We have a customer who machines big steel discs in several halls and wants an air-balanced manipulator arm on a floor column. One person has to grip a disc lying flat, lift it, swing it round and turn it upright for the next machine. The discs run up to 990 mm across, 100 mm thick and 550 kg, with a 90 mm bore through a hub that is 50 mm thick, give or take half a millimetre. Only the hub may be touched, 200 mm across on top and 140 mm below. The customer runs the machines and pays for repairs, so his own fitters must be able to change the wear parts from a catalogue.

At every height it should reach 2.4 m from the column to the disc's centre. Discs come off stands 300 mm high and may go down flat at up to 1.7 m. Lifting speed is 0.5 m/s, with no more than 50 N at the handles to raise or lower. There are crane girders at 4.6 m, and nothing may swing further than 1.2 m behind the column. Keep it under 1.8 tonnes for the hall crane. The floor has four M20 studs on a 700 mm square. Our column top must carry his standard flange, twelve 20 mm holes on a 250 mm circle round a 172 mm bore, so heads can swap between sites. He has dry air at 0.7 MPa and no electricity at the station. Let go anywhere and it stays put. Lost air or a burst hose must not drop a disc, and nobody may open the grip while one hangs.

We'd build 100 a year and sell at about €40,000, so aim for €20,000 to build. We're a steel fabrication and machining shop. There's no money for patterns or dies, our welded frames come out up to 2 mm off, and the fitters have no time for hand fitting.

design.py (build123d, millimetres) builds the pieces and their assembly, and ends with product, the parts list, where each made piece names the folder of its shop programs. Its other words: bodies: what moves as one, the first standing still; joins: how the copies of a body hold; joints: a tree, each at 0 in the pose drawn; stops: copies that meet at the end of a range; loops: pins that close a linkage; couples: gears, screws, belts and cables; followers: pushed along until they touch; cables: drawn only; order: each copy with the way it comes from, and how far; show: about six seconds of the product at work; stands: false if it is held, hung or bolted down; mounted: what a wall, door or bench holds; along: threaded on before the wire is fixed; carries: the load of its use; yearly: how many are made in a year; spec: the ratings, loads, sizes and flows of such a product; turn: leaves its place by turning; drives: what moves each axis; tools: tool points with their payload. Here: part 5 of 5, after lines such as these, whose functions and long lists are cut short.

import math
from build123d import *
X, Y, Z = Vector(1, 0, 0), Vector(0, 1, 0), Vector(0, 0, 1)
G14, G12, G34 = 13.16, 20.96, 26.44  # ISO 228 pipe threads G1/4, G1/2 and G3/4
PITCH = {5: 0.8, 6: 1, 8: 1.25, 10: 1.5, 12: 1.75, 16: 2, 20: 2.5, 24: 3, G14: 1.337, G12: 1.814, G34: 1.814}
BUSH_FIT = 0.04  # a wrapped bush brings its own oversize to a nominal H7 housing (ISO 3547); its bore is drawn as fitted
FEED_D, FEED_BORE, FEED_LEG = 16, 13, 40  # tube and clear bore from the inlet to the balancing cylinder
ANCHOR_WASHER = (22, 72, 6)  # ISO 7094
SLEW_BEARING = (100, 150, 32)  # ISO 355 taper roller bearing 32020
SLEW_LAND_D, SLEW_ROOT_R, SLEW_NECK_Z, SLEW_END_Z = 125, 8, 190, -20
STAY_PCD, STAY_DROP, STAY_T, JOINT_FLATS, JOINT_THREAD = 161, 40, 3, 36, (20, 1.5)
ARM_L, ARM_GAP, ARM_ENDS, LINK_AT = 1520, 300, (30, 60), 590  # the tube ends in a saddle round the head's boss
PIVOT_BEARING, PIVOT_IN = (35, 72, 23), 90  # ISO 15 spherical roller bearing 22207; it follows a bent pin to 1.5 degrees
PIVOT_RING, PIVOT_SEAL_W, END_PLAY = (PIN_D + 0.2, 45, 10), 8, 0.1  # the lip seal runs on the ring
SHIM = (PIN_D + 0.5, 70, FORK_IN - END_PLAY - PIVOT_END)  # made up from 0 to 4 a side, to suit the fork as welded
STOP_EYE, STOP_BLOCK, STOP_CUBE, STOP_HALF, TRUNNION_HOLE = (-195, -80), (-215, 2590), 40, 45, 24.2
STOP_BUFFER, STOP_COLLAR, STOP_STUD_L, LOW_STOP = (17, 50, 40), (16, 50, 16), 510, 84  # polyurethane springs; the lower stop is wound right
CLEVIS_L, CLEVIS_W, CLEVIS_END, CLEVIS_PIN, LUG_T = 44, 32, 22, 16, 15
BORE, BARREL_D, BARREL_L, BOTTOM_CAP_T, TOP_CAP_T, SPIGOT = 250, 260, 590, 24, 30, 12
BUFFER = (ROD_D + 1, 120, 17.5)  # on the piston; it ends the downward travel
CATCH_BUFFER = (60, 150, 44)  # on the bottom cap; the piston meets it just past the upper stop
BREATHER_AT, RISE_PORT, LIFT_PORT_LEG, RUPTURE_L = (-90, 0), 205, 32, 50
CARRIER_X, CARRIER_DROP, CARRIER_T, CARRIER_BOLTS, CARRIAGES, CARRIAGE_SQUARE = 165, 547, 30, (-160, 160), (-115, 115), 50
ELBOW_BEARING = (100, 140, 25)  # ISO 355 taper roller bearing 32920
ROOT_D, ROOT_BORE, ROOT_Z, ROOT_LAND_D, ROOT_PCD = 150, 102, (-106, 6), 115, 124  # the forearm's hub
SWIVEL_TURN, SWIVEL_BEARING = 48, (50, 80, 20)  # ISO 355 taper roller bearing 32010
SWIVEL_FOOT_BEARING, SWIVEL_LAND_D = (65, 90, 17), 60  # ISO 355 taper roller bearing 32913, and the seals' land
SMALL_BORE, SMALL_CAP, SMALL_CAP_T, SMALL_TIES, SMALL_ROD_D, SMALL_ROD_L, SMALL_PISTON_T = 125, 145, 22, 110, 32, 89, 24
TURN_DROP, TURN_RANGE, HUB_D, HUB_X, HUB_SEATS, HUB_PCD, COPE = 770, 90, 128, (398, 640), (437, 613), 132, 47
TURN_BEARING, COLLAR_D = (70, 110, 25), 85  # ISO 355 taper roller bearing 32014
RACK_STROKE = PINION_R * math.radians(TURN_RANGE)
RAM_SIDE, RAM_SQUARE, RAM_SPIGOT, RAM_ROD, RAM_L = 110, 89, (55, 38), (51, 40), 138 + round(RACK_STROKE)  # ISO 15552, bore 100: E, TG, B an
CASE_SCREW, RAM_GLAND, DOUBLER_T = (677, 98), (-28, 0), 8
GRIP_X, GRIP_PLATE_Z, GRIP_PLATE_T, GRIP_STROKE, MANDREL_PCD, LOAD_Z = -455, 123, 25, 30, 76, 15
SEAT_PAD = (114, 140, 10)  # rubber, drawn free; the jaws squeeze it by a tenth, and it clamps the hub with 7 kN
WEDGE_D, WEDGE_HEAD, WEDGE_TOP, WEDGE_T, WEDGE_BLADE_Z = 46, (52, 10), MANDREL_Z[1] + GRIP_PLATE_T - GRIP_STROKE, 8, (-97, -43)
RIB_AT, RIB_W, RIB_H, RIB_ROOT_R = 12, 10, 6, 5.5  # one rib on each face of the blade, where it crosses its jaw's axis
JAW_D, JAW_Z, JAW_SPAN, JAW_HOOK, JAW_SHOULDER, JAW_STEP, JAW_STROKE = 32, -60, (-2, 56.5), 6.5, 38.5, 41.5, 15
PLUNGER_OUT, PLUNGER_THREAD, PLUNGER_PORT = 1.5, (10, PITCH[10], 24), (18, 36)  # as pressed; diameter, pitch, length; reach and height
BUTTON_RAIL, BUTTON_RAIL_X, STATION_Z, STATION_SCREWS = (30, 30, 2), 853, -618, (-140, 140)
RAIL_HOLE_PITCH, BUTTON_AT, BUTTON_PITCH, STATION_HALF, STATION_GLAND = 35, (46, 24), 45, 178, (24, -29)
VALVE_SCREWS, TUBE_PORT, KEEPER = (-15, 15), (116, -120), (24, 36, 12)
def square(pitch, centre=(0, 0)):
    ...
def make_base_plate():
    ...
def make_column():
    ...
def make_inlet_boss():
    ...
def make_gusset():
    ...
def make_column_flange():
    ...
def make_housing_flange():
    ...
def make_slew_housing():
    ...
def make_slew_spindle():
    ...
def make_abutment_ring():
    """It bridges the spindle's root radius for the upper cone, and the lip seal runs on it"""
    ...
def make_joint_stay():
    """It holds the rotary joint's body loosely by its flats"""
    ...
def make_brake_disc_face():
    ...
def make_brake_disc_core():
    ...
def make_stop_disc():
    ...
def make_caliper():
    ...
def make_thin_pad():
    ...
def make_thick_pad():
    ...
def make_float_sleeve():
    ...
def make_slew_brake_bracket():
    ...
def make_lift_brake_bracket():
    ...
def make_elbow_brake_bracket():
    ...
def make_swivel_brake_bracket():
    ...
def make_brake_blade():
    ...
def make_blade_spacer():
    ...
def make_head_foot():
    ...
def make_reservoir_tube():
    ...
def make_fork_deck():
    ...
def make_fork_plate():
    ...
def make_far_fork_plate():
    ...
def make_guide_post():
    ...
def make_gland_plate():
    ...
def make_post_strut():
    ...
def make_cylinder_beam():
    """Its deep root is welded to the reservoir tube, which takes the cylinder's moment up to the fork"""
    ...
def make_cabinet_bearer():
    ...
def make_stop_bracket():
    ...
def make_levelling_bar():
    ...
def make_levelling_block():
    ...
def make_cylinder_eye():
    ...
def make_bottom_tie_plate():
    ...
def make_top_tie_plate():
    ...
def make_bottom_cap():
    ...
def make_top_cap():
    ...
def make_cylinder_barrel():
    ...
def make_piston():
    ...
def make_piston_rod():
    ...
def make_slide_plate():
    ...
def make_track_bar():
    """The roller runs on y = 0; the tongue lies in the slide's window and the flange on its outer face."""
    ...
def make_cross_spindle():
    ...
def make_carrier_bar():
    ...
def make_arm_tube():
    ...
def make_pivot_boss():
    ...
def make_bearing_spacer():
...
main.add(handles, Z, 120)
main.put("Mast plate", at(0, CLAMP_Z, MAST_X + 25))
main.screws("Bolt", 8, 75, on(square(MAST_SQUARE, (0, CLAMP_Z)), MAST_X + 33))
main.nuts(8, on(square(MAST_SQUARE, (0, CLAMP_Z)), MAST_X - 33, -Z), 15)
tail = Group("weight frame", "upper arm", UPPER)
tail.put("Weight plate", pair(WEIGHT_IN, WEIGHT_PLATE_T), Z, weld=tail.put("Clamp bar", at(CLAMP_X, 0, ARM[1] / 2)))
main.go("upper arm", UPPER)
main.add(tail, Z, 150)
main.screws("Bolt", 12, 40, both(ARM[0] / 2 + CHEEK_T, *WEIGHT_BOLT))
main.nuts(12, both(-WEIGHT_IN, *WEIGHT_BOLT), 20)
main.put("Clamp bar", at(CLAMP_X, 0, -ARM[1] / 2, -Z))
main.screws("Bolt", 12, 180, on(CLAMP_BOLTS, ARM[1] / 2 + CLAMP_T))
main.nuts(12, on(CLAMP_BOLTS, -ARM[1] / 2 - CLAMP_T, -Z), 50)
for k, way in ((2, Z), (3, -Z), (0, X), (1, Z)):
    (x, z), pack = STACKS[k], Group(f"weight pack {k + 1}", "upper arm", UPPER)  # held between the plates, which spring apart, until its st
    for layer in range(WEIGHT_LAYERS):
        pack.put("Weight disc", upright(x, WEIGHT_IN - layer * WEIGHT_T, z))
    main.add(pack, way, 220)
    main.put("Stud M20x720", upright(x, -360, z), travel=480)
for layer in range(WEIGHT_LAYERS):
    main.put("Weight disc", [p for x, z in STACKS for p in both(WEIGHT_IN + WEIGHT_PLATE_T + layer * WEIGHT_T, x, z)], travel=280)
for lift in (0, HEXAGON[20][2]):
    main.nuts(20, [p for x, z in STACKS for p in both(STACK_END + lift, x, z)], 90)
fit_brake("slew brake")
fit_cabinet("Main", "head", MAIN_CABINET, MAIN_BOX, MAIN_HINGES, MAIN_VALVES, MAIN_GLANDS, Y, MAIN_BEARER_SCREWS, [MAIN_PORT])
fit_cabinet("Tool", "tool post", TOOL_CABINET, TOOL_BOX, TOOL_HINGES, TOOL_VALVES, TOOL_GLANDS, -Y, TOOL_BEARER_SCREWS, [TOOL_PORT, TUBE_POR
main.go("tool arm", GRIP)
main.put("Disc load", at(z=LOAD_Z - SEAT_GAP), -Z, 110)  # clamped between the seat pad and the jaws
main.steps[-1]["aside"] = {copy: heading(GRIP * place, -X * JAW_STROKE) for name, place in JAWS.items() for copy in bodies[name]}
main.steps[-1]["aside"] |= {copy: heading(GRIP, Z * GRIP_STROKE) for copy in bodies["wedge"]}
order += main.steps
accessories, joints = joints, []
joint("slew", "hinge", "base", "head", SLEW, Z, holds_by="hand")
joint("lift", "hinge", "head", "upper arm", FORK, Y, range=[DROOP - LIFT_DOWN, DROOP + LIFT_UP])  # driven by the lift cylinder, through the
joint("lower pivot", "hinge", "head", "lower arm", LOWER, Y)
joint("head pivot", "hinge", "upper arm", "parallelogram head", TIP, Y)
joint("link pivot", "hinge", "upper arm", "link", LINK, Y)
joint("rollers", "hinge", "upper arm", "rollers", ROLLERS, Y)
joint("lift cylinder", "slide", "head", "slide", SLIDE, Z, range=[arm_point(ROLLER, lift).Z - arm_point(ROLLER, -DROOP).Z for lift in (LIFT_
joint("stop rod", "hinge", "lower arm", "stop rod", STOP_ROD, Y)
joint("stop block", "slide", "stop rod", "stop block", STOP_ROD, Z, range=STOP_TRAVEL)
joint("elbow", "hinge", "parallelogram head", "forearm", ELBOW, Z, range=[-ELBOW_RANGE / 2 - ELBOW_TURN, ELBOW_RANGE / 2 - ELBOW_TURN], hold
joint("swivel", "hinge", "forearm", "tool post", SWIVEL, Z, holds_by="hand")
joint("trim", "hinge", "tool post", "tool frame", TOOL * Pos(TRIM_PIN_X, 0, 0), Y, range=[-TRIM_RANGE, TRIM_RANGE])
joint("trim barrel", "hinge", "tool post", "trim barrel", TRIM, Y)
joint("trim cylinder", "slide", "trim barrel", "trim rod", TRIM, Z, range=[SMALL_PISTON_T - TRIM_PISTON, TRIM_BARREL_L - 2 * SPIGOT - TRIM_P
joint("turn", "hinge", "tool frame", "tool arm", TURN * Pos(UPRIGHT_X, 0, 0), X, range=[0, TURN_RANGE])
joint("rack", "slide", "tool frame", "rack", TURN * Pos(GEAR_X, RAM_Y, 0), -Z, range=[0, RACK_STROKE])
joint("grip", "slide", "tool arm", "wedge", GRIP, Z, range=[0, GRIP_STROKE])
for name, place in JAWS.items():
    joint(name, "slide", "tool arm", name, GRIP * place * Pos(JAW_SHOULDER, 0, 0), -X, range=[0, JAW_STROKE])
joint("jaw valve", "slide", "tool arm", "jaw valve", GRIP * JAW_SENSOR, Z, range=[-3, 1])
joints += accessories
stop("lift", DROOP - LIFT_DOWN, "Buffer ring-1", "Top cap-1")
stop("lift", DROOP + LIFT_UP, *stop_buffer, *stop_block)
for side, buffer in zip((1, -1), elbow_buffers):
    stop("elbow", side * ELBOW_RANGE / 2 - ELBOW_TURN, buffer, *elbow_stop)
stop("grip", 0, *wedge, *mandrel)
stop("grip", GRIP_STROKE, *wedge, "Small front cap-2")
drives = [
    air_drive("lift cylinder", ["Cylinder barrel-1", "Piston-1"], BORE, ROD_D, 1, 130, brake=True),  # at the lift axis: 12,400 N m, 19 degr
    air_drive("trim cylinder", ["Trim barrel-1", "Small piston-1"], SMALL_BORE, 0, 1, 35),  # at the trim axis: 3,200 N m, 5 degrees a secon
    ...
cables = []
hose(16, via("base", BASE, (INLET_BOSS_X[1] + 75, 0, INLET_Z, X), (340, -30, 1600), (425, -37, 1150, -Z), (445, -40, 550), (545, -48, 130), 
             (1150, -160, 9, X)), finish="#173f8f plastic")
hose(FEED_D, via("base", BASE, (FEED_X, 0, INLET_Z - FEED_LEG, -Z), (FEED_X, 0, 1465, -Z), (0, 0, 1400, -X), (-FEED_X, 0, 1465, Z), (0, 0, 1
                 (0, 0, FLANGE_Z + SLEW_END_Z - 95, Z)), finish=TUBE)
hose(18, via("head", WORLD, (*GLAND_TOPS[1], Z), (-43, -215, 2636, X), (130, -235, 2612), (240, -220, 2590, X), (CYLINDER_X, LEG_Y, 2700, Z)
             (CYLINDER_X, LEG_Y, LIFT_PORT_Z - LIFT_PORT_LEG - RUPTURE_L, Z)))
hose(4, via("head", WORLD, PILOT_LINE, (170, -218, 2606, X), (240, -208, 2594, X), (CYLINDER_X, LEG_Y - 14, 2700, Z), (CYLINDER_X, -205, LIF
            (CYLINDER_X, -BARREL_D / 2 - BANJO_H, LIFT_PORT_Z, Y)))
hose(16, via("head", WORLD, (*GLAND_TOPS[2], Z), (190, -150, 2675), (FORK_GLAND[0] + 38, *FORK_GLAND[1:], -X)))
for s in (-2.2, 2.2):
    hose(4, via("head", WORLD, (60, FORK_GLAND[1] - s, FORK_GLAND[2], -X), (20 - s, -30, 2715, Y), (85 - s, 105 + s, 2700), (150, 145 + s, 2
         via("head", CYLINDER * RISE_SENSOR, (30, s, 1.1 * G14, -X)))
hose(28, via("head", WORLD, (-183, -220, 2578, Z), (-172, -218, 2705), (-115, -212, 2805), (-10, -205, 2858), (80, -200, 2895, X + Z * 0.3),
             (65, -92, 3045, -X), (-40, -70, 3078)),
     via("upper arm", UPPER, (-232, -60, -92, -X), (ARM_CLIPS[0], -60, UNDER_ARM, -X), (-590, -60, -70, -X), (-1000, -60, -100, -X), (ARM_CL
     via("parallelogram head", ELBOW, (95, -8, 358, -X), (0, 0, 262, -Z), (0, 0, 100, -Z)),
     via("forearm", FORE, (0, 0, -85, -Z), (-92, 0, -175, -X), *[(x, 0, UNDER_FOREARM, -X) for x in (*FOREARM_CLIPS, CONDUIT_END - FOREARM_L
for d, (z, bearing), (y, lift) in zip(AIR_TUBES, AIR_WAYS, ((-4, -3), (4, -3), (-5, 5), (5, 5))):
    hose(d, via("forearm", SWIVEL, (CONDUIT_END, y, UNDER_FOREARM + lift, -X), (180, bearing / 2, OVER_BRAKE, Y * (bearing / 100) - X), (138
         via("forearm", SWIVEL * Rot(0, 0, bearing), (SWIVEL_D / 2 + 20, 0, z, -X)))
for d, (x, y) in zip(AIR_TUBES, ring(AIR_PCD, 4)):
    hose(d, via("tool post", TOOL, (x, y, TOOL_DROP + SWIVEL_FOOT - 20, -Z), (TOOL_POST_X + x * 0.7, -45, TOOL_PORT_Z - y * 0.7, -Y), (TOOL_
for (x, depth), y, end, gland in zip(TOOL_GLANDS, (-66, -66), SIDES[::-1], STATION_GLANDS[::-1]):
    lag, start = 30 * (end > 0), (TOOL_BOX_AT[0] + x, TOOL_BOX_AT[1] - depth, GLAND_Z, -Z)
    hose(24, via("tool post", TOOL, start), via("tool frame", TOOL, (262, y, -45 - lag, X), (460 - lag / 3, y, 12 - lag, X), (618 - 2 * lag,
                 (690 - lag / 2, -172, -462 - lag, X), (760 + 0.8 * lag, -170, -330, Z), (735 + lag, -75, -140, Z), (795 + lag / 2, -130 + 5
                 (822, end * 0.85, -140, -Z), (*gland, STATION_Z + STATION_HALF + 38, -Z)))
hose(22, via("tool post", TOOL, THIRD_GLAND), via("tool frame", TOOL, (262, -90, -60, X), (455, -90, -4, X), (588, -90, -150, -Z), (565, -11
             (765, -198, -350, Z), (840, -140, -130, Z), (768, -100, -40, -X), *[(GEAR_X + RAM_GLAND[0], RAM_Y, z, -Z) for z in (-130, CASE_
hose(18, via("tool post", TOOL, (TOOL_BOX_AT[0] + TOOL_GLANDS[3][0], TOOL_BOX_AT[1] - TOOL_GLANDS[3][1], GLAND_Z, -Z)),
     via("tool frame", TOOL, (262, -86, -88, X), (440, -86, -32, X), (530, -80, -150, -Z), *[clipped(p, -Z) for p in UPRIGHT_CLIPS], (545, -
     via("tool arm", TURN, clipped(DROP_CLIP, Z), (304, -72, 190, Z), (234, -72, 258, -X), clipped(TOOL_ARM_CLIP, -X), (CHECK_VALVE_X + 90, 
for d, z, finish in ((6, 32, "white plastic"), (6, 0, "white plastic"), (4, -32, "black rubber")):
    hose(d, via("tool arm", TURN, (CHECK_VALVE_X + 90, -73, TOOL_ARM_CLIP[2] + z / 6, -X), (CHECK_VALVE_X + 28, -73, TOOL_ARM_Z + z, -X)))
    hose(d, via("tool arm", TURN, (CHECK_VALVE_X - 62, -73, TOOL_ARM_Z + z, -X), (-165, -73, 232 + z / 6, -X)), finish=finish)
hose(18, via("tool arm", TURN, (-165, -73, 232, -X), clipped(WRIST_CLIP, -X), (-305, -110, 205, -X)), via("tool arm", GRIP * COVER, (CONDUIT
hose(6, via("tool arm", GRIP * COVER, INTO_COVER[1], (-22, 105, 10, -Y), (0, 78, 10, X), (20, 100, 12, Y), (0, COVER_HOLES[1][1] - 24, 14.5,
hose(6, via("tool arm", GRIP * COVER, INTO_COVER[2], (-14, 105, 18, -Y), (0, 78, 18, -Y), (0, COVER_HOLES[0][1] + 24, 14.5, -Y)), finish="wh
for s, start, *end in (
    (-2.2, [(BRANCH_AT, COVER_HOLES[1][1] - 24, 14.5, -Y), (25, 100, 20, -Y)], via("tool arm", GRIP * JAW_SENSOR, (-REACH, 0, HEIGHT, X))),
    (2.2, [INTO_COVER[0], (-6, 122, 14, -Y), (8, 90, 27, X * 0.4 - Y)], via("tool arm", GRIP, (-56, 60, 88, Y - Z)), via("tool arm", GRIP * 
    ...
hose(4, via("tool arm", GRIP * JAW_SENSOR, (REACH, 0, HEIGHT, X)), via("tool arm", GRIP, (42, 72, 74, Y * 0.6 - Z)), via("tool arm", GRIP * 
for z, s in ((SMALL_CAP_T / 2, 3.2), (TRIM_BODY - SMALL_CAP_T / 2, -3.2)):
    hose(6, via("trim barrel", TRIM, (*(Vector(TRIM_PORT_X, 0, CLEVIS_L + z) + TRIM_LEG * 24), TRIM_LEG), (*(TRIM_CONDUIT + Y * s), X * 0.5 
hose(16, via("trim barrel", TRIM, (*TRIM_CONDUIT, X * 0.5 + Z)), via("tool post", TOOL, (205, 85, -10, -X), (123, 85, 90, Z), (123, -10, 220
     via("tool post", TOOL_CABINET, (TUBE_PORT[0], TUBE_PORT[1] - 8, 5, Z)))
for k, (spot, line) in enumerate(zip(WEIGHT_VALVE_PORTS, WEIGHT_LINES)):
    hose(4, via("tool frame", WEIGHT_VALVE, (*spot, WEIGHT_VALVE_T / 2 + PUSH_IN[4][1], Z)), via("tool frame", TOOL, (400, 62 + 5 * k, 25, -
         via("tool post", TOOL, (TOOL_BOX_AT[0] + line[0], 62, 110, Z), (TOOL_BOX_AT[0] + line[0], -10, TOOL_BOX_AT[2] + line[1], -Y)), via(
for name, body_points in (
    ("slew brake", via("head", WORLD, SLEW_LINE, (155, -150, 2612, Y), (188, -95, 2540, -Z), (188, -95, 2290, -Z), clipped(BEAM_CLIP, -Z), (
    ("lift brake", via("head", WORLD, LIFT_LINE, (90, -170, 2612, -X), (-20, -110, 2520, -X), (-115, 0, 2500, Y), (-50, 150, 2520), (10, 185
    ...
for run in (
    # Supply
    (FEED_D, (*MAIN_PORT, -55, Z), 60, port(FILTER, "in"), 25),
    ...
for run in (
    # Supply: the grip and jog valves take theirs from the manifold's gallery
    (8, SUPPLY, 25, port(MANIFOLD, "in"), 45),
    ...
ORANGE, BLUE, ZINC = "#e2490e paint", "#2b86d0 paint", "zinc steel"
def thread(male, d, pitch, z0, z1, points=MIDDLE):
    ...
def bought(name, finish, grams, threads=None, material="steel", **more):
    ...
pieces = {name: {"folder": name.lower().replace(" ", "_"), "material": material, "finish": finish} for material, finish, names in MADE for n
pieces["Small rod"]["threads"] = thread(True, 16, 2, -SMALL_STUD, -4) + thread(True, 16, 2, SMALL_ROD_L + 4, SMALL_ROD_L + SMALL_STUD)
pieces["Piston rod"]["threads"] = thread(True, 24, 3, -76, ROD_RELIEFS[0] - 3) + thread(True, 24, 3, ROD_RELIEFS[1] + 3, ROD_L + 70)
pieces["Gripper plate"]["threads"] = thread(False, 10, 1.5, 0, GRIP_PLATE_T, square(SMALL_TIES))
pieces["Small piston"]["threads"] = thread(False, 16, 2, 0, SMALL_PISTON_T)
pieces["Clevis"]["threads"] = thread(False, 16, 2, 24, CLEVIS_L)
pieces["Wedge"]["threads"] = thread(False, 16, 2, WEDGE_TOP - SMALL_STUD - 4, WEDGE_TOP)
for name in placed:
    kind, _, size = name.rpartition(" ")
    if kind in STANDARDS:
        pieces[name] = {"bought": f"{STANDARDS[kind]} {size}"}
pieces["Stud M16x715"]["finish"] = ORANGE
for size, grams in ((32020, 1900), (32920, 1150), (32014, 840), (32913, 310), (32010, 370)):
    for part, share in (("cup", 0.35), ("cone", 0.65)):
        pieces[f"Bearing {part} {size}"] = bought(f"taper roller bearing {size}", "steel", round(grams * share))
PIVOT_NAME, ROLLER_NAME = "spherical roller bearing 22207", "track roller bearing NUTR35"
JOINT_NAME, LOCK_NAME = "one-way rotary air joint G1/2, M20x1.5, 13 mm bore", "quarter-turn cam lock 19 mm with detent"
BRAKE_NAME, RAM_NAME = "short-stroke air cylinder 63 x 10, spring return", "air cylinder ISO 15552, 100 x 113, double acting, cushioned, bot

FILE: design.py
PLUNGER_NAME = "plunger valve 3/2 M10, normally shut, spring return, stroke 4, opens at 1.5, swivel ports for 4 mm tube"
WEIGHT_NAME = "flat plunger valve 3/2, normally open, spring return, stroke 4, shuts at 1.5, for 4 mm tube"
pieces |= {
    "Pivot bearing": bought(PIVOT_NAME, "steel", 170),
    "Pivot inner ring": bought(PIVOT_NAME, "steel", 270),
    "Shim pack": bought("set of steel pin shims 35.5x70, 0.1 to 1 thick", "steel", 43),
    "Track roller": bought(ROLLER_NAME, "steel", 490),
    "Roller inner ring": bought(ROLLER_NAME, "steel", 140),
    "Locknut KMK20": bought("locknut KMK20, M100x2, with locking insert", "steel", 780, thread(False, 100, 2, 0, 20)),
    "Locknut KMK14": bought("locknut KMK14, M70x2, with locking insert", "steel", 250, thread(False, 70, 2, 0, 14)),
    "Locknut KMK10": bought("locknut KMK10, M50x1.5, with locking insert", "steel", 150, thread(False, 50, 1.5, 0, 13)),
    "Lip seal 125": bought("shaft seal DIN 3760 125x150x12", "black rubber", 90, material="rubber NBR"),
    "Lip seal 115": bought("shaft seal DIN 3760 115x140x12", "black rubber", 75, material="rubber NBR"),
    "Lip seal 85": bought("shaft seal DIN 3760 85x110x12", "black rubber", 55, material="rubber NBR"),
    "Lip seal 45": bought("shaft seal DIN 3760 45x72x8", "black rubber", 30, material="rubber NBR"),
    "Buffer ring": bought("rubber buffer ring 120x46x17.5, 90 Shore A", "black rubber", 210, material="rubber NBR"),
    "Catch buffer": bought("polyurethane buffer ring 150x60x44, 90 Shore A", "#a81e22 plastic", 780, material="TPU"),
    "Seat pad": bought("flat rubber ring 140x114x10, 80 Shore A", "black rubber", 65, material="rubber NBR"),
    "Rod seal": bought("lip rod seal 45x53x5.7", "black rubber", 4, material="rubber NBR"),
    "Piston seal": bought("low-friction lip piston seal 250x235x10, PTFE-faced, greased, friction 0.05", "black rubber", 45, material="rubber NBR"),
    "Conduit clip": bought("weld-on clip for 28 mm conduit", ZINC, 18),
    "Hose clip": bought("weld-on clip for 18 mm hose", ZINC, 12),
    "Short cable tie": bought("cable tie 4.8 x 300 with adhesive mount", "white plastic", 4, material="PA6"),
    "Long cable tie": bought("cable tie 4.8 x 370 with adhesive mount", "white plastic", 5, material="PA6"),
    "Rod bush 45": bought("wrapped bronze bush 45x50x25", "bronze", 80, material="bronze"),
    "Rod bush 32": bought("wrapped bronze bush 32x36x20", "bronze", 37, material="bronze"),
    "Trim bush": bought("wrapped bronze bush 35x39x30", "bronze", 60, material="bronze"),
    "Wear band": bought("PTFE piston guide tape 15 x 1.5", "brown plastic", 45, material="PTFE", flexible=True),
    "E-clip": {"bought": "DIN6799 12"},
    "Key": bought("parallel key DIN 6885 A 12x8x50", "steel", 36),
    "Anchor cap": bought("mushroom protecting cap M20", "#c8202c plastic", 40, thread(False, 20, 2.5, 0, 38), "PP"),
    "Anchor washer": bought("extra large washer ISO 7094 M20, 22x72x6", ZINC, 170),
    "Guide rail": bought("profile guide rail, size 35, 840 long", "steel", 5300),
    "Guide carriage": bought("ball carriage for profile rail, size 35", "steel", 1450, thread(False, 8, 1.25, 43, 55, square(CARRIAGE_SQUARE))),
    "Rotary joint body": bought(JOINT_NAME, "aluminium", 280, material="aluminium"),
    "Rotary joint rotor": bought(JOINT_NAME, "steel", 130, thread(True, *JOINT_THREAD, 0, 12)),
    "Inlet coupling": bought("full-flow air coupling G1/2 with non-return valve, 13 mm bore", "nickel", 220, thread(True, G12, PITCH[G12], -12, 0), "brass"),
    "Reservoir fitting": bought("push-in fitting G1/2 for 16 mm tube", "nickel", 55, thread(True, G12, PITCH[G12], -9, 0), "brass"),
    "Inlet elbow": bought("swivel elbow G1/2 for 16 mm tube", "nickel", 90, thread(True, G12, PITCH[G12], -9, 0), "brass"),
    "Straight fitting": bought("push-in fitting G1/4 for 8 mm tube", "nickel", 20, thread(True, G14, PITCH[G14], -9, 0), "brass"),
    "Signal fitting": bought("push-in fitting G1/4 for 4 mm tube", "nickel", 18, thread(True, G14, PITCH[G14], -9, 0), "brass"),
    "Elbow fitting": bought("swivel elbow G1/4 with throttle, for 6 mm tube", "black plastic", 35, thread(True, G14, PITCH[G14], -9, 0), "brass"),
    "Branch elbow": bought("swivel elbow G1/4 with throttle, for 6 mm tube, with a 4 mm branch", "black plastic", 40, thread(True, G14, PITCH[G14], -9, 0), "brass"),
    "Blocking valve": bought("air-piloted 2/2 blocking valve G1/2, banjo, shut without pilot", ZINC, 220, thread(True, G12, PITCH[G12], -9, 0)
                             + [{"male": False, "d": G12, "pitch": PITCH[G12], "from": [LIFT_PORT_LEG - 12, 0, BANJO_Z], "to": [LIFT_PORT_LEG, 0, BANJO_Z]}]),
    "Rupture valve": bought("hose rupture valve G1/2 with hose tail, shuts at 3,200 normal l/min", ZINC, 110, thread(True, G12, PITCH[G12], -9, 0)),
    "Rise sensor": bought("pneumatic threshold sensor G1/4, passes its signal below 0.02 MPa", "nickel", 60, thread(True, G14, PITCH[G14], -9, 0), "brass"),
    "Plunger valve": bought(PLUNGER_NAME, "nickel", 45, thread(True, *PLUNGER_THREAD[:2], PLUNGER_OUT, PLUNGER_OUT + PLUNGER_THREAD[2]), "brass"),
    "Valve plunger": bought(PLUNGER_NAME, "steel", 3),
    "Weight valve": bought(WEIGHT_NAME, "aluminium", 30, material="aluminium"),
    "Weight plunger": bought(WEIGHT_NAME, "steel", 2),
    "Cabinet vent": bought("sintered exhaust silencer M16x1.5", "nickel", 45, thread(True, 16, 1.5, -9, 0), "brass"),
    "Vent nut": bought("locknut M16x1.5", "nickel", 8, thread(False, 16, 1.5, 0, 5), "brass"),
    "Breather": bought("air fuse G3/4 with gauze breather, shuts at an outflow of 450 l/min", "nickel", 190, thread(True, G34, PITCH[G34], -12, 0), "brass"),
    "Conduit elbow": bought("conduit elbow M20", "black plastic", 25, thread(True, 20, 1.5, -9, 0), "PA6"),
    "Grease cup": bought("spring grease cup M6", ZINC, 45, thread(True, 6, 1, -8, 0)),
    "Stay spacer": bought("spacer sleeve 5.3x8x40", ZINC, 9),
    "Stop buffer": bought("polyurethane buffer 50x17x40, 90 Shore A", "#a81e22 plastic", 85, material="TPU"),
    "Elbow buffer": bought("polyurethane buffer 35x30 with M8 stud, 90 Shore A", "#a81e22 plastic", 50, thread(True, 8, 1.25, -10, 0), "TPU"),
    "Thin pad": bought("round brake pad 32 x 11, moulded friction lining, friction 0.45", "dark grey plastic", 18, material="friction lining"),
    "Thick pad": bought("round brake pad 32 x 16, moulded friction lining, friction 0.45", "dark grey plastic", 26, material="friction lining"),
    "Silencer": bought("silencer with 1.5 mm restrictor on swivel elbow G1/4", "white plastic", 50, thread(True, G14, PITCH[G14], -9, 0), "brass"),
    "Drain valve": bought("drain valve G1/4", "brass", 50, thread(True, G14, PITCH[G14], -9, 0), "brass"),
    "Brake cylinder": bought(BRAKE_NAME, "aluminium", 560, material="aluminium"),
    "Brake piston": bought(BRAKE_NAME, "steel", 200),
    "Turn cylinder": bought(RAM_NAME, ORANGE, 4400, thread(False, 10, 1.5, 0, 20, square(RAM_SQUARE)) + thread(False, 25, 1.5, RAM_L - 12, RAM_L, [RAM_GLAND]), "aluminium"),
    "Turn piston": bought(RAM_NAME, "chrome", 1500, thread(True, 20, 1.5, -sum(RAM_ROD), -RAM_ROD[0])),
    "Check valve": bought("double piloted check valve G1/8, with a through way for a signal", "nickel", 260, material="aluminium"),
    "Button station": bought("pneumatic control station: grip, release, two jog buttons, brake on and off, and a palm lever that vents the run signal when let go", ORANGE, 2160,
                             [{"male": False, "d": 6, "pitch": 1, "from": [15, y, 15], "to": [29, y, 15]} for y in STATION_SCREWS]
                             + [{"male": False, "d": 25, "pitch": 1.5, "from": [STATION_GLAND[0], side * STATION_HALF, STATION_GLAND[1]],
                                 "to": [STATION_GLAND[0], side * (STATION_HALF - 12), STATION_GLAND[1]]} for side in (-1, 1)]
                             + thread(False, 22, 1, BUTTON_AT[1] - 22, BUTTON_AT[1], [(BUTTON_AT[0], 0)]), "aluminium"),
    "Stop button": bought("latching mushroom stop valve 3/2, 22 mm, vents its outlet when struck", "#c8202c plastic", 60, thread(True, 22, 1, -20, 0), "PA6"),
    "Gland": bought("conduit gland M25", "black plastic", 25, thread(True, 25, 1.5, -10, 0), "PA6"),
    "Grommet": bought("grommet for a 44 mm hole", "black rubber", 4, material="rubber EPDM"),
    "Gland nut": bought("gland locknut M25x1.5", "black plastic", 4, thread(False, 25, 1.5, 0, 6), "PA6"),
    "Hinge pin leaf": bought("weld-on lift-off hinge, pin half", "black paint", 30),
    "Hinge door leaf": bought("weld-on lift-off hinge, socket half", "black paint", 35),
    "Lock body": bought(LOCK_NAME, "chrome", 35, thread(True, 19, 1, -16.5, 0), "zinc"),
    "Lock plug": bought(LOCK_NAME, "black paint", 30, thread(False, 5, 0.8, -19.8, -8), "zinc"),
    "Lock tongue": bought("cam lock tongue 42 mm", ZINC, 18),
    "Lock nut": bought("cam lock nut M19x1", ZINC, 6, thread(False, 19, 1, 0, 4)),
    "Disc load": bought("workpiece: steel disc 990 x 100", "steel", 470000, prop=True),
}
for name, label, grams in (
    ("Filter regulator", "filter-regulator G1/2, 40 micron, with branch block, exhaust valve and 50 mm gauge 0-1 MPa", 900),
    ("Relay valve", "piloted relay valve G1/2 with G3/8 silencer", 950),
    ("Balance regulator", "precision regulator G1/4, 0-0.6 MPa", 380),
    ("Shuttle valve", "shuttle valve G1/8", 90),
    ("Preselector", "precision regulator G1/4, 0-0.8 MPa, with 100 mm dial", 750),
    ("Threshold valve", "pressure sequence valve 3/2 G1/8, 0.2-0.8 MPa, vents its outlet below the set pilot pressure", 240),
    ("Brake valve", "air-piloted 3/2 valve G1/4, normally open, with non-return valve in its inlet", 300),
    ("Two-hand valve", "pneumatic two-hand control block G1/8", 200),
    ("Manifold", "manifold for three valves, with supply block and exhaust silencers", 900),
    ("And valve", "pneumatic AND element", 50),
    ("Load valve", "air-piloted 5/2 valve G1/8, bistable, with detent", 220),
    ("Lowering valve", "air-piloted 3/2 valve G1/2, normally open, with a 2.8 mm orifice in its exhaust", 600),
    ("Pilot valve", "air-piloted 3/2 valve G1/4, bistable, with detent and outlet throttle", 280),
    ("Grip valve", "air-piloted 5/2 valve G1/4, bistable", 300),
    ("Jog valve", "air-piloted 5/3 valve G1/4, closed centre, with exhaust throttles", 360),
    ("Cycle counter", "pneumatic counter, eight digits", 120),
    ("Release timer", "pneumatic timer 0-5 s", 160),
):
    pieces[name] = bought(label + ", push-in ports", "aluminium", grams, thread(False, 5, 0.8, 0, 11, [(0, y) for y in VALVE_SCREWS]), "aluminium")


def copies(name, piece):
    return [place * piece for place in placed[name]]


if __name__ == "__main__":
    assembly = Compound(children=[
        *copies("Base plate", make_base_plate()),  # Base plate
        *copies("Column", make_column()),  # Column
        *copies("Gusset", make_gusset()),  # Gusset
        *copies("Column flange", make_column_flange()),  # Column flange
        *copies("Head foot", make_head_foot()),  # Head foot
        *copies("Slew spindle", make_slew_spindle()),  # Slew spindle
        *copies("Slew brake bracket", make_slew_brake_bracket()),  # Slew brake bracket
        *copies("Reservoir tube", make_reservoir_tube()),  # Reservoir tube
        *copies("Fork deck", make_fork_deck()),  # Fork deck
        *copies("Guide post", make_guide_post()),  # Guide post
        *copies("Cylinder beam", make_cylinder_beam()),  # Cylinder beam
        *copies("Cabinet bearer", make_cabinet_bearer()),  # Cabinet bearer
        *copies("Stop bracket", make_stop_bracket()),  # Stop bracket
        *copies("Fork plate", make_fork_plate()),  # Fork plate
        *copies("Post strut", make_post_strut()),  # Post strut
        *copies("Lift brake bracket", make_lift_brake_bracket()),  # Lift brake bracket
        *copies("Slew housing", make_slew_housing()),  # Slew housing
        *copies("Housing flange", make_housing_flange()),  # Housing flange
        *copies("Brake disc face", make_brake_disc_face()),  # Brake disc face
        *copies("Brake disc core", make_brake_disc_core()),  # Brake disc core
        *copies("Stop disc", make_stop_disc()),  # Stop disc
        *copies("Carrier bar", make_carrier_bar()),  # Carrier bar
        *copies("Piston rod", make_piston_rod()),  # Piston rod
        *copies("Piston", make_piston()),  # Piston
        *copies("Top cap", make_top_cap()),  # Top cap
        *copies("Bottom tie plate", make_bottom_tie_plate()),  # Bottom tie plate
        *copies("Cylinder eye", make_cylinder_eye()),  # Cylinder eye
        *copies("Bottom cap", make_bottom_cap()),  # Bottom cap
        *copies("Cylinder barrel", make_cylinder_barrel()),  # Cylinder barrel
        *copies("Top tie plate", make_top_tie_plate()),  # Top tie plate
        *copies("Cylinder pin", make_cylinder_pin()),  # Cylinder pin
        *copies("Pin cap", make_pin_cap()),  # Pin cap
        *copies("Cross spindle", make_cross_spindle()),  # Cross spindle
        *copies("Slide plate", make_slide_plate()),  # Slide plate
        *copies("Track bar", make_track_bar()),  # Track bar
        *copies("Caliper", make_caliper()),  # Caliper
        *copies("Thick pad", make_thick_pad()),  # Thick pad
        *copies("Float sleeve", make_float_sleeve()),  # Float sleeve
        *copies("Blade spacer", make_blade_spacer()),  # Blade spacer
        *copies("Brake blade", make_brake_blade()),  # Brake blade
        *copies("Roller spacer", make_roller_spacer()),  # Roller spacer
        *copies("Roller collar", make_roller_collar()),  # Roller collar
        *copies("Arm tube", make_arm_tube()),  # Arm tube
        *copies("Arm rib", make_arm_rib()),  # Arm rib
        *copies("Pivot boss", make_pivot_boss()),  # Pivot boss
        *copies("Arm doubler", make_arm_doubler()),  # Arm doubler
        *copies("Stop lug", make_stop_lug()),  # Stop lug
        *copies("Bearing spacer", make_bearing_spacer()),  # Bearing spacer
        *copies("Pivot ring", make_pivot_ring()),  # Pivot ring
        *copies("Tail cheek", make_tail_cheek()),  # Tail cheek
        *copies("Levelling bar", make_levelling_bar()),  # Levelling bar
        *copies("Fork pin", make_fork_pin()),  # Fork pin
        *copies("Levelling block", make_levelling_block()),  # Levelling block
        *copies("Roller shaft", make_roller_shaft()),  # Roller shaft
        *copies("Clevis", make_clevis()),  # Clevis
        *copies("Stop block", make_stop_block()),  # Stop block
        *copies("Clevis pin", make_clevis_pin()),  # Clevis pin
        *copies("Forearm tube", make_forearm_tube()),  # Forearm tube
        *copies("Elbow spindle", make_elbow_spindle()),  # Elbow spindle
        *copies("Forearm nose", make_forearm_nose()),  # Forearm nose
        *copies("Nose pin", make_nose_pin()),  # Nose pin
        *copies("Nose chin", make_nose_chin()),  # Nose chin
        *copies("Nose strap", make_nose_strap()),  # Nose strap
        *copies("Elbow brake bracket", make_elbow_brake_bracket()),  # Elbow brake bracket
        *copies("Elbow housing", make_elbow_housing()),  # Elbow housing
        *copies("Head deck", make_head_deck()),  # Head deck
        *copies("Head cheek", make_head_cheek()),  # Head cheek
        *copies("Head front", make_head_front()),  # Head front
        *copies("Elbow disc", make_elbow_disc()),  # Elbow disc
        *copies("Elbow stop", make_elbow_stop()),  # Elbow stop
        *copies("Elbow cap", make_elbow_cap()),  # Elbow cap
        *copies("Arm pin", make_arm_pin()),  # Arm pin
        *copies("Link plate", make_link_plate()),  # Link plate
        *copies("Tool post", make_tool_post()),  # Tool post
        *copies("Post top", make_post_top()),  # Post top
        *copies("Post ear", make_post_ear()),  # Post ear
        *copies("Trim bracket", make_trim_bracket()),  # Trim bracket
        *copies("Tool bearer", make_tool_bearer()),  # Tool bearer
        *copies("Swivel brake bracket", make_swivel_brake_bracket()),  # Swivel brake bracket
        *copies("Swivel spindle", make_swivel_spindle()),  # Swivel spindle
        *copies("Swivel housing", make_swivel_housing()),  # Swivel housing
        *copies("Swivel disc", make_swivel_disc()),  # Swivel disc
        *copies("Swivel cap", make_swivel_cap()),  # Swivel cap
        *copies("Tool drop", make_tool_drop()),  # Tool drop
        *copies("Turn shaft", make_turn_shaft()),  # Turn shaft
        *copies("Tool arm", make_tool_arm()),  # Tool arm
        *copies("Drop end", make_drop_end()),  # Drop end
        *copies("Tool arm end", make_tool_arm_end()),  # Tool arm end
        *copies("Wrist flange", make_wrist_flange()),  # Wrist flange
        *copies("Frame beam", make_frame_beam()),  # Frame beam
        *copies("Trim boss", make_trim_boss()),  # Trim boss
        *copies("Frame upright", make_frame_upright()),  # Frame upright
        *copies("Turn hub", make_turn_hub()),  # Turn hub
        *copies("Outrigger pad", make_outrigger_pad()),  # Outrigger pad
        *copies("Trim lug", make_trim_lug()),  # Trim lug
        *copies("Frame end", make_frame_end()),  # Frame end
        *copies("Frame chin", make_frame_chin()),  # Frame chin
        *copies("Adapter ring", make_adapter_ring()),  # Adapter ring
        *copies("Gear case", make_gear_case()),  # Gear case
        *copies("Rack slipper", make_rack_slipper()),  # Rack slipper
        *copies("Ram spacer", make_ram_spacer()),  # Ram spacer
        *copies("Ram foot", make_ram_foot()),  # Ram foot
        *copies("Rack", make_rack()),  # Rack
        *copies("Pinion", make_pinion()),  # Pinion
        *copies("Gear cover", make_gear_cover()),  # Gear cover
        *copies("Rack guard", make_rack_guard()),  # Rack guard
        *copies("Rack sleeve", make_rack_sleeve()),  # Rack sleeve
        *copies("Trim pin", make_trim_pin()),  # Trim pin
        *copies("Small piston", make_small_piston()),  # Small piston
        *copies("Small rod", make_small_rod()),  # Small rod
        *copies("Small front cap", make_small_front_cap()),  # Small front cap
        *copies("Small rear cap", make_small_rear_cap()),  # Small rear cap
        *copies("Trim barrel", make_trim_barrel()),  # Trim barrel
        *copies("Gripper plate", make_gripper_plate()),  # Gripper plate
        *copies("Grip barrel", make_grip_barrel()),  # Grip barrel
        *copies("Gripper shield", make_gripper_shield()),  # Gripper shield
        *copies("Wrist skirt", make_wrist_skirt()),  # Wrist skirt
        *copies("Outrigger foot", make_outrigger_foot()),  # Outrigger foot
        *copies("Outrigger tube", make_outrigger_tube()),  # Outrigger tube
        *copies("Mast plate", make_mast_plate()),  # Mast plate
        *copies("Handle crossbar", make_handle_crossbar()),  # Handle crossbar
        *copies("Handle mast", make_handle_mast()),  # Handle mast
        *copies("Handle head", make_handle_head()),  # Handle head
        *copies("Button rail", make_button_rail()),  # Button rail
        *copies("Handle", make_handle()),  # Handle
        *copies("Handle foot", make_handle_foot()),  # Handle foot
        *copies("Clamp bar", make_clamp_bar()),  # Clamp bar
        *copies("Weight plate", make_weight_plate()),  # Weight plate
        *copies("Weight disc", make_weight_disc()),  # Weight disc
        *copies("Thin pad", make_thin_pad()),  # Thin pad
        *copies("Main cabinet", make_main_cabinet()),  # Main cabinet
        *copies("Lock keeper", make_lock_keeper()),  # Lock keeper
        *copies("Main door", make_main_door()),  # Main door
        *copies("Tool cabinet", make_tool_cabinet()),  # Tool cabinet
        *copies("Tool door", make_tool_door()),  # Tool door
        *copies("Inlet boss", make_inlet_boss()),  # Inlet boss
        *copies("Far fork plate", make_far_fork_plate()),  # Far fork plate
        *copies("Abutment ring", make_abutment_ring()),  # Abutment ring
        *copies("Joint stay", make_joint_stay()),  # Joint stay
        *copies("Shaft washer", make_shaft_washer()),  # Shaft washer
        *copies("Stop collar", make_stop_collar()),  # Stop collar
        *copies("Forearm hub", make_forearm_hub()),  # Forearm hub
        *copies("Elbow striker", make_elbow_striker()),  # Elbow striker
        *copies("Trim pad", make_trim_pad()),  # Trim pad
        *copies("Mandrel", make_mandrel()),  # Mandrel
        *copies("Seat ring", make_seat_ring()),  # Seat ring
        *copies("Wedge", make_wedge()),  # Wedge
        *copies("Jaw", make_jaw()),  # Jaw
        *copies("Port cover", make_port_cover()),  # Port cover
        *copies("Gland plate", make_gland_plate()),  # Gland plate
        *copies("Nose cheek", make_nose_cheek()),  # Nose cheek
        *copies("Guard saddle", make_guard_saddle()),  # Guard saddle
        *copies("Elbow guard", make_elbow_guard()),  # Elbow guard
        *copies("Upright doubler", make_upright_doubler()),  # Upright doubler
        *copies("Mast socket", make_mast_socket()),  # Mast socket
        *copies("Stud M20x150", make_stud(20, 150)),  # Stud M20x150
        *copies("Nut M20", make_nut(20)),  # Nut M20
        *copies("Washer M20", make_washer(20)),  # Washer M20
        *copies("Anchor cap", make_anchor_cap()),  # Anchor cap
        *copies("Hose clip", make_hose_clip(18, HOSE_OFF)),  # Hose clip
        *copies("Short cable tie", make_cable_tie(68, 52)),  # Short cable tie
        *copies("Long cable tie", make_cable_tie(86, 77)),  # Long cable tie
        *copies("Cap screw M10x35", make_cap_screw(10, 35)),  # Cap screw M10x35
        *copies("Bolt M10x30", make_bolt(10, 30)),  # Bolt M10x30
        *copies("Nut M10", make_nut(10)),  # Nut M10
        *copies("Bearing cup 32020", make_bearing_cup(*SLEW_BEARING)),  # Bearing cup 32020
        *copies("Bearing cone 32020", make_bearing_cone(*SLEW_BEARING)),  # Bearing cone 32020
        *copies("Lip seal 125", make_lip_seal(SLEW_LAND_D, SLEW_BEARING[1])),  # Lip seal 125
        *copies("Cap screw M6x20", make_cap_screw(6, 20)),  # Cap screw M6x20
        *copies("Locknut KMK20", make_locknut(100, 130, 20)),  # Locknut KMK20
        *copies("Rotary joint body", make_rotary_joint_body()),  # Rotary joint body
        *copies("Rotary joint rotor", make_rotary_joint_rotor()),  # Rotary joint rotor
        *copies("Bolt M16x90", make_bolt(16, 90)),  # Bolt M16x90
        *copies("Washer M16", make_washer(16)),  # Washer M16
        *copies("Nut M16", make_nut(16)),  # Nut M16
        *copies("Inlet coupling", make_inlet_coupling()),  # Inlet coupling
        *copies("Reservoir fitting", make_straight_fitting(G12, FEED_D)),  # Reservoir fitting
        *copies("Inlet elbow", make_elbow_fitting(G12, FEED_BORE + 1, FEED_LEG)),  # Inlet elbow
        *copies("Drain valve", make_drain_valve()),  # Drain valve
        *copies("Guide rail", make_guide_rail()),  # Guide rail
        *copies("Cap screw M8x35", make_cap_screw(8, 35)),  # Cap screw M8x35
        *copies("Guide carriage", make_guide_carriage()),  # Guide carriage
        *copies("Cap screw M8x40", make_cap_screw(8, 40)),  # Cap screw M8x40
        *copies("O-ring 21x2", make_o_ring(21, 2)),  # O-ring 21x2
        *copies("Nut M24", make_nut(24)),  # Nut M24
        *copies("Buffer ring", make_bush(*BUFFER)),  # Buffer ring
        *copies("O-ring 241.6x5", make_o_ring(241.6, 5)),  # O-ring 241.6x5
        *copies("Wear band", make_bush(BORE - 3, BORE - 0.06, 15)),  # Wear band
        *copies("Rod bush 45", make_bush(45, 50 + BUSH_FIT, 25)),  # Rod bush 45
        *copies("Rod seal", make_rod_seal()),  # Rod seal
        *copies("Stud M16x715", make_stud(16, 715)),  # Stud M16x715
        *copies("Silencer", make_elbow_fitting(G14, 8, 85)),  # Silencer
        *copies("Bolt M12x25", make_bolt(12, 25)),  # Bolt M12x25
        *copies("Bolt M12x40", make_bolt(12, 40)),  # Bolt M12x40
        *copies("Brake cylinder", make_brake_cylinder()),  # Brake cylinder
        *copies("Brake piston", make_brake_piston()),  # Brake piston
        *copies("Cap screw M6x60", make_cap_screw(6, 60)),  # Cap screw M6x60
        *copies("Cap screw M10x70", make_cap_screw(10, 70)),  # Cap screw M10x70
        *copies("Roller inner ring", make_roller_inner_ring()),  # Roller inner ring
        *copies("Track roller", make_track_roller()),  # Track roller
        *copies("Pivot bearing", make_pivot_bearing()),  # Pivot bearing
        *copies("Pivot inner ring", make_pivot_inner_ring()),  # Pivot inner ring
        *copies("Lip seal 45", make_lip_seal(PIVOT_RING[1], PIVOT_BEARING[1], PIVOT_SEAL_W)),  # Lip seal 45
        *copies("Shim pack", make_bush(*SHIM)),  # Shim pack
        *copies("Conduit clip", make_hose_clip(28, CONDUIT_OFF)),  # Conduit clip
        *copies("Nut M12", make_nut(12)),  # Nut M12
        *copies("Bolt M12x65", make_bolt(12, 65)),  # Bolt M12x65
        *copies("Stud M16x510", make_stud(16, STOP_STUD_L)),  # Stud M16x510
        *copies("E-clip", make_e_clip()),  # E-clip
        *copies("Cap screw M16x20", make_cap_screw(16, 20)),  # Cap screw M16x20
        *copies("Bearing cup 32014", make_bearing_cup(*TURN_BEARING)),  # Bearing cup 32014
        *copies("Bearing cone 32014", make_bearing_cone(*TURN_BEARING)),  # Bearing cone 32014
        *copies("Lip seal 85", make_lip_seal(85, 110)),  # Lip seal 85
        *copies("Cap screw M8x25", make_cap_screw(8, 25)),  # Cap screw M8x25
        *copies("Cap screw M10x30", make_cap_screw(10, 30)),  # Cap screw M10x30
        *copies("Locknut KMK14", make_locknut(70, 90, 14)),  # Locknut KMK14
        *copies("Cap screw M5x10", make_cap_screw(5, 10)),  # Cap screw M5x10
        *copies("Straight fitting", make_straight_fitting(G14, 8)),  # Straight fitting
        *copies("O-ring 60x3", make_o_ring(SWIVEL_LAND_D, 3)),  # O-ring 60x3
        *copies("Bearing cup 32010", make_bearing_cup(*SWIVEL_BEARING)),  # Bearing cup 32010
        *copies("Bearing cone 32010", make_bearing_cone(*SWIVEL_BEARING)),  # Bearing cone 32010
        *copies("Locknut KMK10", make_locknut(50, 68, 13)),  # Locknut KMK10
        *copies("Trim bush", make_bush(35, 39 + BUSH_FIT, 30)),  # Trim bush
        *copies("Key", make_key()),  # Key
        *copies("Cap screw M10x55", make_cap_screw(10, 55)),  # Cap screw M10x55
        *copies("Cap screw M6x70", make_cap_screw(6, 70)),  # Cap screw M6x70
        *copies("Turn cylinder", make_turn_cylinder()),  # Turn cylinder
        *copies("Turn piston", make_turn_piston()),  # Turn piston
        *copies("Bolt M10x45", make_bolt(10, 45)),  # Bolt M10x45
        *copies("Cap screw M6x16", make_cap_screw(6, 16)),  # Cap screw M6x16
        *copies("O-ring 116.6x5", make_o_ring(116.6, 5)),  # O-ring 116.6x5
        *copies("Rod bush 32", make_bush(32, 36 + BUSH_FIT, 20)),  # Rod bush 32
        *copies("O-ring 32x3", make_o_ring(32, 3)),  # O-ring 32x3
        *copies("Elbow fitting", make_elbow_fitting(G14, 7, 24)),  # Elbow fitting
        *copies("Stud M10x160", make_stud(10, 160)),  # Stud M10x160
        *copies("Stud M16x35", make_stud(16, 35)),  # Stud M16x35
        *copies("Stud M10x180", make_stud(10, 180)),  # Stud M10x180
        *copies("Bolt M12x35", make_bolt(12, 35)),  # Bolt M12x35
        *copies("Check valve", make_check_valve()),  # Check valve
        *copies("Cap screw M5x30", make_cap_screw(5, 30)),  # Cap screw M5x30
        *copies("Button station", make_button_station()),  # Button station
        *copies("Cap screw M6x40", make_cap_screw(6, 40)),  # Cap screw M6x40
        *copies("Cap screw M8x20", make_cap_screw(8, 20)),  # Cap screw M8x20
        *copies("Bolt M8x75", make_bolt(8, 75)),  # Bolt M8x75
        *copies("Nut M8", make_nut(8)),  # Nut M8
        *copies("Bolt M12x180", make_bolt(12, 180)),  # Bolt M12x180
        *copies("Stud M20x720", make_stud(20, 720)),  # Stud M20x720
        *copies("Hinge pin leaf", make_hinge_pin_leaf()),  # Hinge pin leaf
        *copies("Grommet", make_grommet()),  # Grommet
        *copies("Filter regulator", make_valve("Filter regulator")),  # Filter regulator
        *copies("Relay valve", make_valve("Relay valve")),  # Relay valve
        *copies("Blocking valve", make_blocking_valve()),  # Blocking valve
        *copies("Balance regulator", make_valve("Balance regulator")),  # Balance regulator
        *copies("Preselector", make_valve("Preselector")),  # Preselector
        *copies("Pilot valve", make_valve("Pilot valve")),  # Pilot valve
        *copies("Shuttle valve", make_valve("Shuttle valve")),  # Shuttle valve
        *copies("Cycle counter", make_valve("Cycle counter")),  # Cycle counter
        *copies("Gland", make_gland()),  # Gland
        *copies("Gland nut", make_thin_nut(25, 32, 6)),  # Gland nut
        *copies("Hinge door leaf", make_hinge_door_leaf()),  # Hinge door leaf
        *copies("Lock body", make_lock_body()),  # Lock body
        *copies("Lock plug", make_lock_plug()),  # Lock plug
        *copies("Lock nut", make_thin_nut(19, 24, 4)),  # Lock nut
        *copies("Lock tongue", make_lock_tongue()),  # Lock tongue
        *copies("Cap screw M8x12", make_cap_screw(8, 12)),  # Cap screw M8x12
        *copies("Grip valve", make_valve("Grip valve")),  # Grip valve
        *copies("Jog valve", make_valve("Jog valve")),  # Jog valve
        *copies("Release timer", make_valve("Release timer")),  # Release timer
        *copies("Threshold valve", make_valve("Threshold valve")),  # Threshold valve
        *copies("Brake valve", make_valve("Brake valve")),  # Brake valve
        *copies("Two-hand valve", make_valve("Two-hand valve")),  # Two-hand valve
        *copies("Manifold", make_valve("Manifold")),  # Manifold
        *copies("Lowering valve", make_valve("Lowering valve")),  # Lowering valve
        *copies("And valve", make_valve("And valve")),  # And valve
        *copies("Load valve", make_valve("Load valve")),  # Load valve
        *copies("Rupture valve", make_rupture_valve()),  # Rupture valve
        *copies("Plunger valve", make_plunger_valve()),  # Plunger valve
        *copies("Valve plunger", make_plunger(20)),  # Valve plunger
        *copies("Weight valve", make_weight_valve()),  # Weight valve
        *copies("Weight plunger", make_plunger(16, Y)),  # Weight plunger
        *copies("Breather", make_breather()),  # Breather
        *copies("Piston seal", make_piston_seal()),  # Piston seal
        *copies("Grease cup", make_grease_cup()),  # Grease cup
        *copies("Elbow buffer", make_elbow_buffer()),  # Elbow buffer
        *copies("Rise sensor", make_elbow_fitting(G14, 10, 30)),  # Rise sensor
        *copies("Conduit elbow", make_elbow_fitting(20, 15, 40)),  # Conduit elbow
        *copies("Stay spacer", make_bush(5.3, 8, STAY_DROP)),  # Stay spacer
        *copies("Stop buffer", make_bush(*STOP_BUFFER)),  # Stop buffer
        *copies("Lip seal 115", make_lip_seal(ROOT_LAND_D, ELBOW_BEARING[1])),  # Lip seal 115
        *copies("Anchor washer", make_bush(*ANCHOR_WASHER)),  # Anchor washer
        *copies("Catch buffer", make_bush(*CATCH_BUFFER)),  # Catch buffer
        *copies("Seat pad", make_bush(*SEAT_PAD)),  # Seat pad
        *copies("Signal fitting", make_straight_fitting(G14, 4)),  # Signal fitting
        *copies("Branch elbow", make_branch_elbow()),  # Branch elbow
        *copies("Stop button", make_stop_button()),  # Stop button
        *copies("Cabinet vent", make_cabinet_vent()),  # Cabinet vent
        *copies("Vent nut", make_thin_nut(16, 22, 5)),  # Vent nut
        *copies("Cap screw M5x35", make_cap_screw(5, 35)),  # Cap screw M5x35
        *copies("Dowel 8x50", make_dowel(8, 50)),  # Dowel 8x50
        *copies("Bearing cup 32920", make_bearing_cup(*ELBOW_BEARING)),  # Bearing cup 32920
        *copies("Bearing cone 32920", make_bearing_cone(*ELBOW_BEARING)),  # Bearing cone 32920
        *copies("Bearing cup 32913", make_bearing_cup(*SWIVEL_FOOT_BEARING)),  # Bearing cup 32913
        *copies("Bearing cone 32913", make_bearing_cone(*SWIVEL_FOOT_BEARING)),  # Bearing cone 32913
        *copies("Cap screw M5x20", make_cap_screw(5, 20)),  # Cap screw M5x20
        *copies("Cap screw M5x50", make_cap_screw(5, 50)),  # Cap screw M5x50
        *copies("Cap screw M8x16", make_cap_screw(8, 16)),  # Cap screw M8x16
        *copies("Cap screw M10x20", make_cap_screw(10, 20)),  # Cap screw M10x20
        *copies("Cap screw M10x40", make_cap_screw(10, 40)),  # Cap screw M10x40
        *copies("Cap screw M10x45", make_cap_screw(10, 45)),  # Cap screw M10x45
        *copies("Disc load", make_disc_load()),  # Disc load
    ])

product = {
    "name": "Air-balanced column manipulator with disc-turning tool",
    "yearly": 100,
    "pieces": pieces,
    "bodies": bodies,
    "joins": joins,
    "joints": joints,
    "stops": stops,

    "loops": [
        {"between": ["lower arm", "parallelogram head"], "at": point(LOWER, -ARM_L), "axis": [0, 1, 0]},
        {"between": ["lower arm", "link"], "at": point(LOWER, -LINK_AT), "axis": [0, 1, 0]},
        {"between": ["slide", "rollers"], "type": "slot", "at": point(ROLLERS), "axis": [0, 1, 0], "along": [1, 0, 0]},
        {"between": ["stop block", "head"], "at": [STOP_BLOCK[0], 0, STOP_BLOCK[1]], "axis": [0, 1, 0]},
        {"between": ["trim rod", "tool frame"], "at": point(TRIM, z=TRIM_SPAN), "axis": heading(TOOL, Y)},
        *[{"between": [name, "wedge"], "type": "slot", "at": point(GRIP * place, RIB_AT, (WEDGE_T + RIB_H) / 2), "axis": heading(GRIP, Y),
           "along": heading(GRIP * place, Vector(JAW_STROKE, 0, GRIP_STROKE).normalized())} for name, place in JAWS.items()],
    ],
    "couples": [{"follows": "rack", "drive": "turn", "ratio": RACK_STROKE / TURN_RANGE, "between": ["Rack-1", "Pinion-1"]}],
    "followers": [{"joint": "jaw valve", "between": [jaw_plunger, *wedge], "toward": -1}],
    "drives": drives,
    "tools": [{"on": "Mandrel-1", "at": point(GRIP, z=LOAD_Z), "payload_kg": 550}],
    # One supply, and no electrics: dry air at 0.7 to 0.8 MPa, 50 to 200 normal litres a cycle.
    # Blue hose > inlet coupling and non-return valve > tube in the column > rotary joint > slew spindle > reservoir tube > filter regulator,
    #   all of 13 mm bore or more: the fastest loaded lift (2,330 normal l/min) loses 0.05 MPa on the way, and the threshold valve lies 0.1 under the supply.
    # Lift: balance regulator (0.15 MPa, empty) > shuttle valve > relay valve > lowering valve > hose > rupture valve > blocking valve in the cylinder's top port.
    # Run signal: tool's threshold valve (0.5 MPa) > both stop buttons > both stations' brake valves and levers > load valve, which sends it up as "loaded" or as "empty"
    #   > shuttle valve > rise sensor > main threshold valve (0.6 MPa, sensed ahead of the filter) > pilots of the blocking valve and the brake valve.
    #   Stop, brake, a lever let go, low air, a sudden rise or a lost signal tube vents it: the cylinder is shut in and the brakes come on. Stop also cuts all other buttons.
    # Grip: two hands > two-hand valve > grip valve > check valve > grip cylinder > wedge > jaws.
    # Loaded is set by two hands AND grip pressure that has passed the jaw valve (wedge home) and the seat valve (disc there). Load valve and pilot valve both latch it,
    #   and the preselector (0.53 MPa for this disc, 0.6 for 550 kg) takes over at the shuttle valve. Stalled jaws, or gripping air, leave the arm empty-balanced.
    # Release: two hands AND loaded > lowering valve, which cuts off the relay and lets the cylinder out through its orifice: 80 mm/s at the disc, for as long as both press.
    #   The weight valve opens only when less than 1 kN hangs on the gripper; an arm on its stop, or handles on a bench, keep it shut.
    #   Two hands AND weight valve open for 1 s > empty; after 2 s more of empty balance > grip valve. So the jaws open on a supported disc, with the arm unloaded.
    # Burst hose, or a descent faster than 0.7 m/s: the rupture valve shuts at the cylinder.
    # A rise faster than 0.6 m/s: the breather's fuse shuts, the air under the piston brakes the arm, and the rise sensor vents the run signal.
    #   The catch buffer takes what is left near the top (1 kJ at most); the silencer's restrictor then bleeds the cushion.
    # Brakes: without the run signal the brake valves fill the brake cylinders, and their non-return valves keep that air.
    # Conduit and four-way swivel: supply down; loaded, empty and lower up. The elbow brake's air leaves the conduit before it.
    # Trim and turn: buttons > jog valves > cylinders, which stop anywhere.
    "cables": cables,
    "order": order,
    "show": [
        {"move": {"lift": -22, "slew": 0, "elbow": 25, "swivel": 0}, "seconds": 1.5},
        {"move": {"lift": 16, "slew": 50, "elbow": 50, "swivel": -30, "trim": 2}, "seconds": 2.5},
        {"move": {"turn": 90, "slew": 55, "elbow": 60, "swivel": -45}, "seconds": 2},
    ],
    "carries": [{"on": jaws, "newtons": 5400}],
    "stands": False,
    "mounted": anchors,
    "spec": {
        "grams": 1350000,
        "mates": [["Column flange-1", "PCD 250"], ["Base plate-1", "holes 700"]],
        "loads": [{"in": f"{name} barrel-1", "bar": 8} for name in ("Cylinder", "Trim", "Grip")] + [{"in": "Reservoir tube-1", "bar": 8}],
        "flows": [
            {"of": "air", "bar": 7, "in": point(CYLINDER, 118, 0, CAP_TOP - TOP_CAP_T / 2), "out": point(CYLINDER, 100, 0, CAP_TOP - 60), "bore": 10},
            *[{"of": "air", "bar": 7, "in": point(rear, 60, 0, SMALL_CAP_T / 2), "out": point(rear, 48, 0, 44), "bore": 6} for rear in (TRIM * Pos(0, 0, CLEVIS_L), GRIP_CYLINDER)],
        ],
    },
}
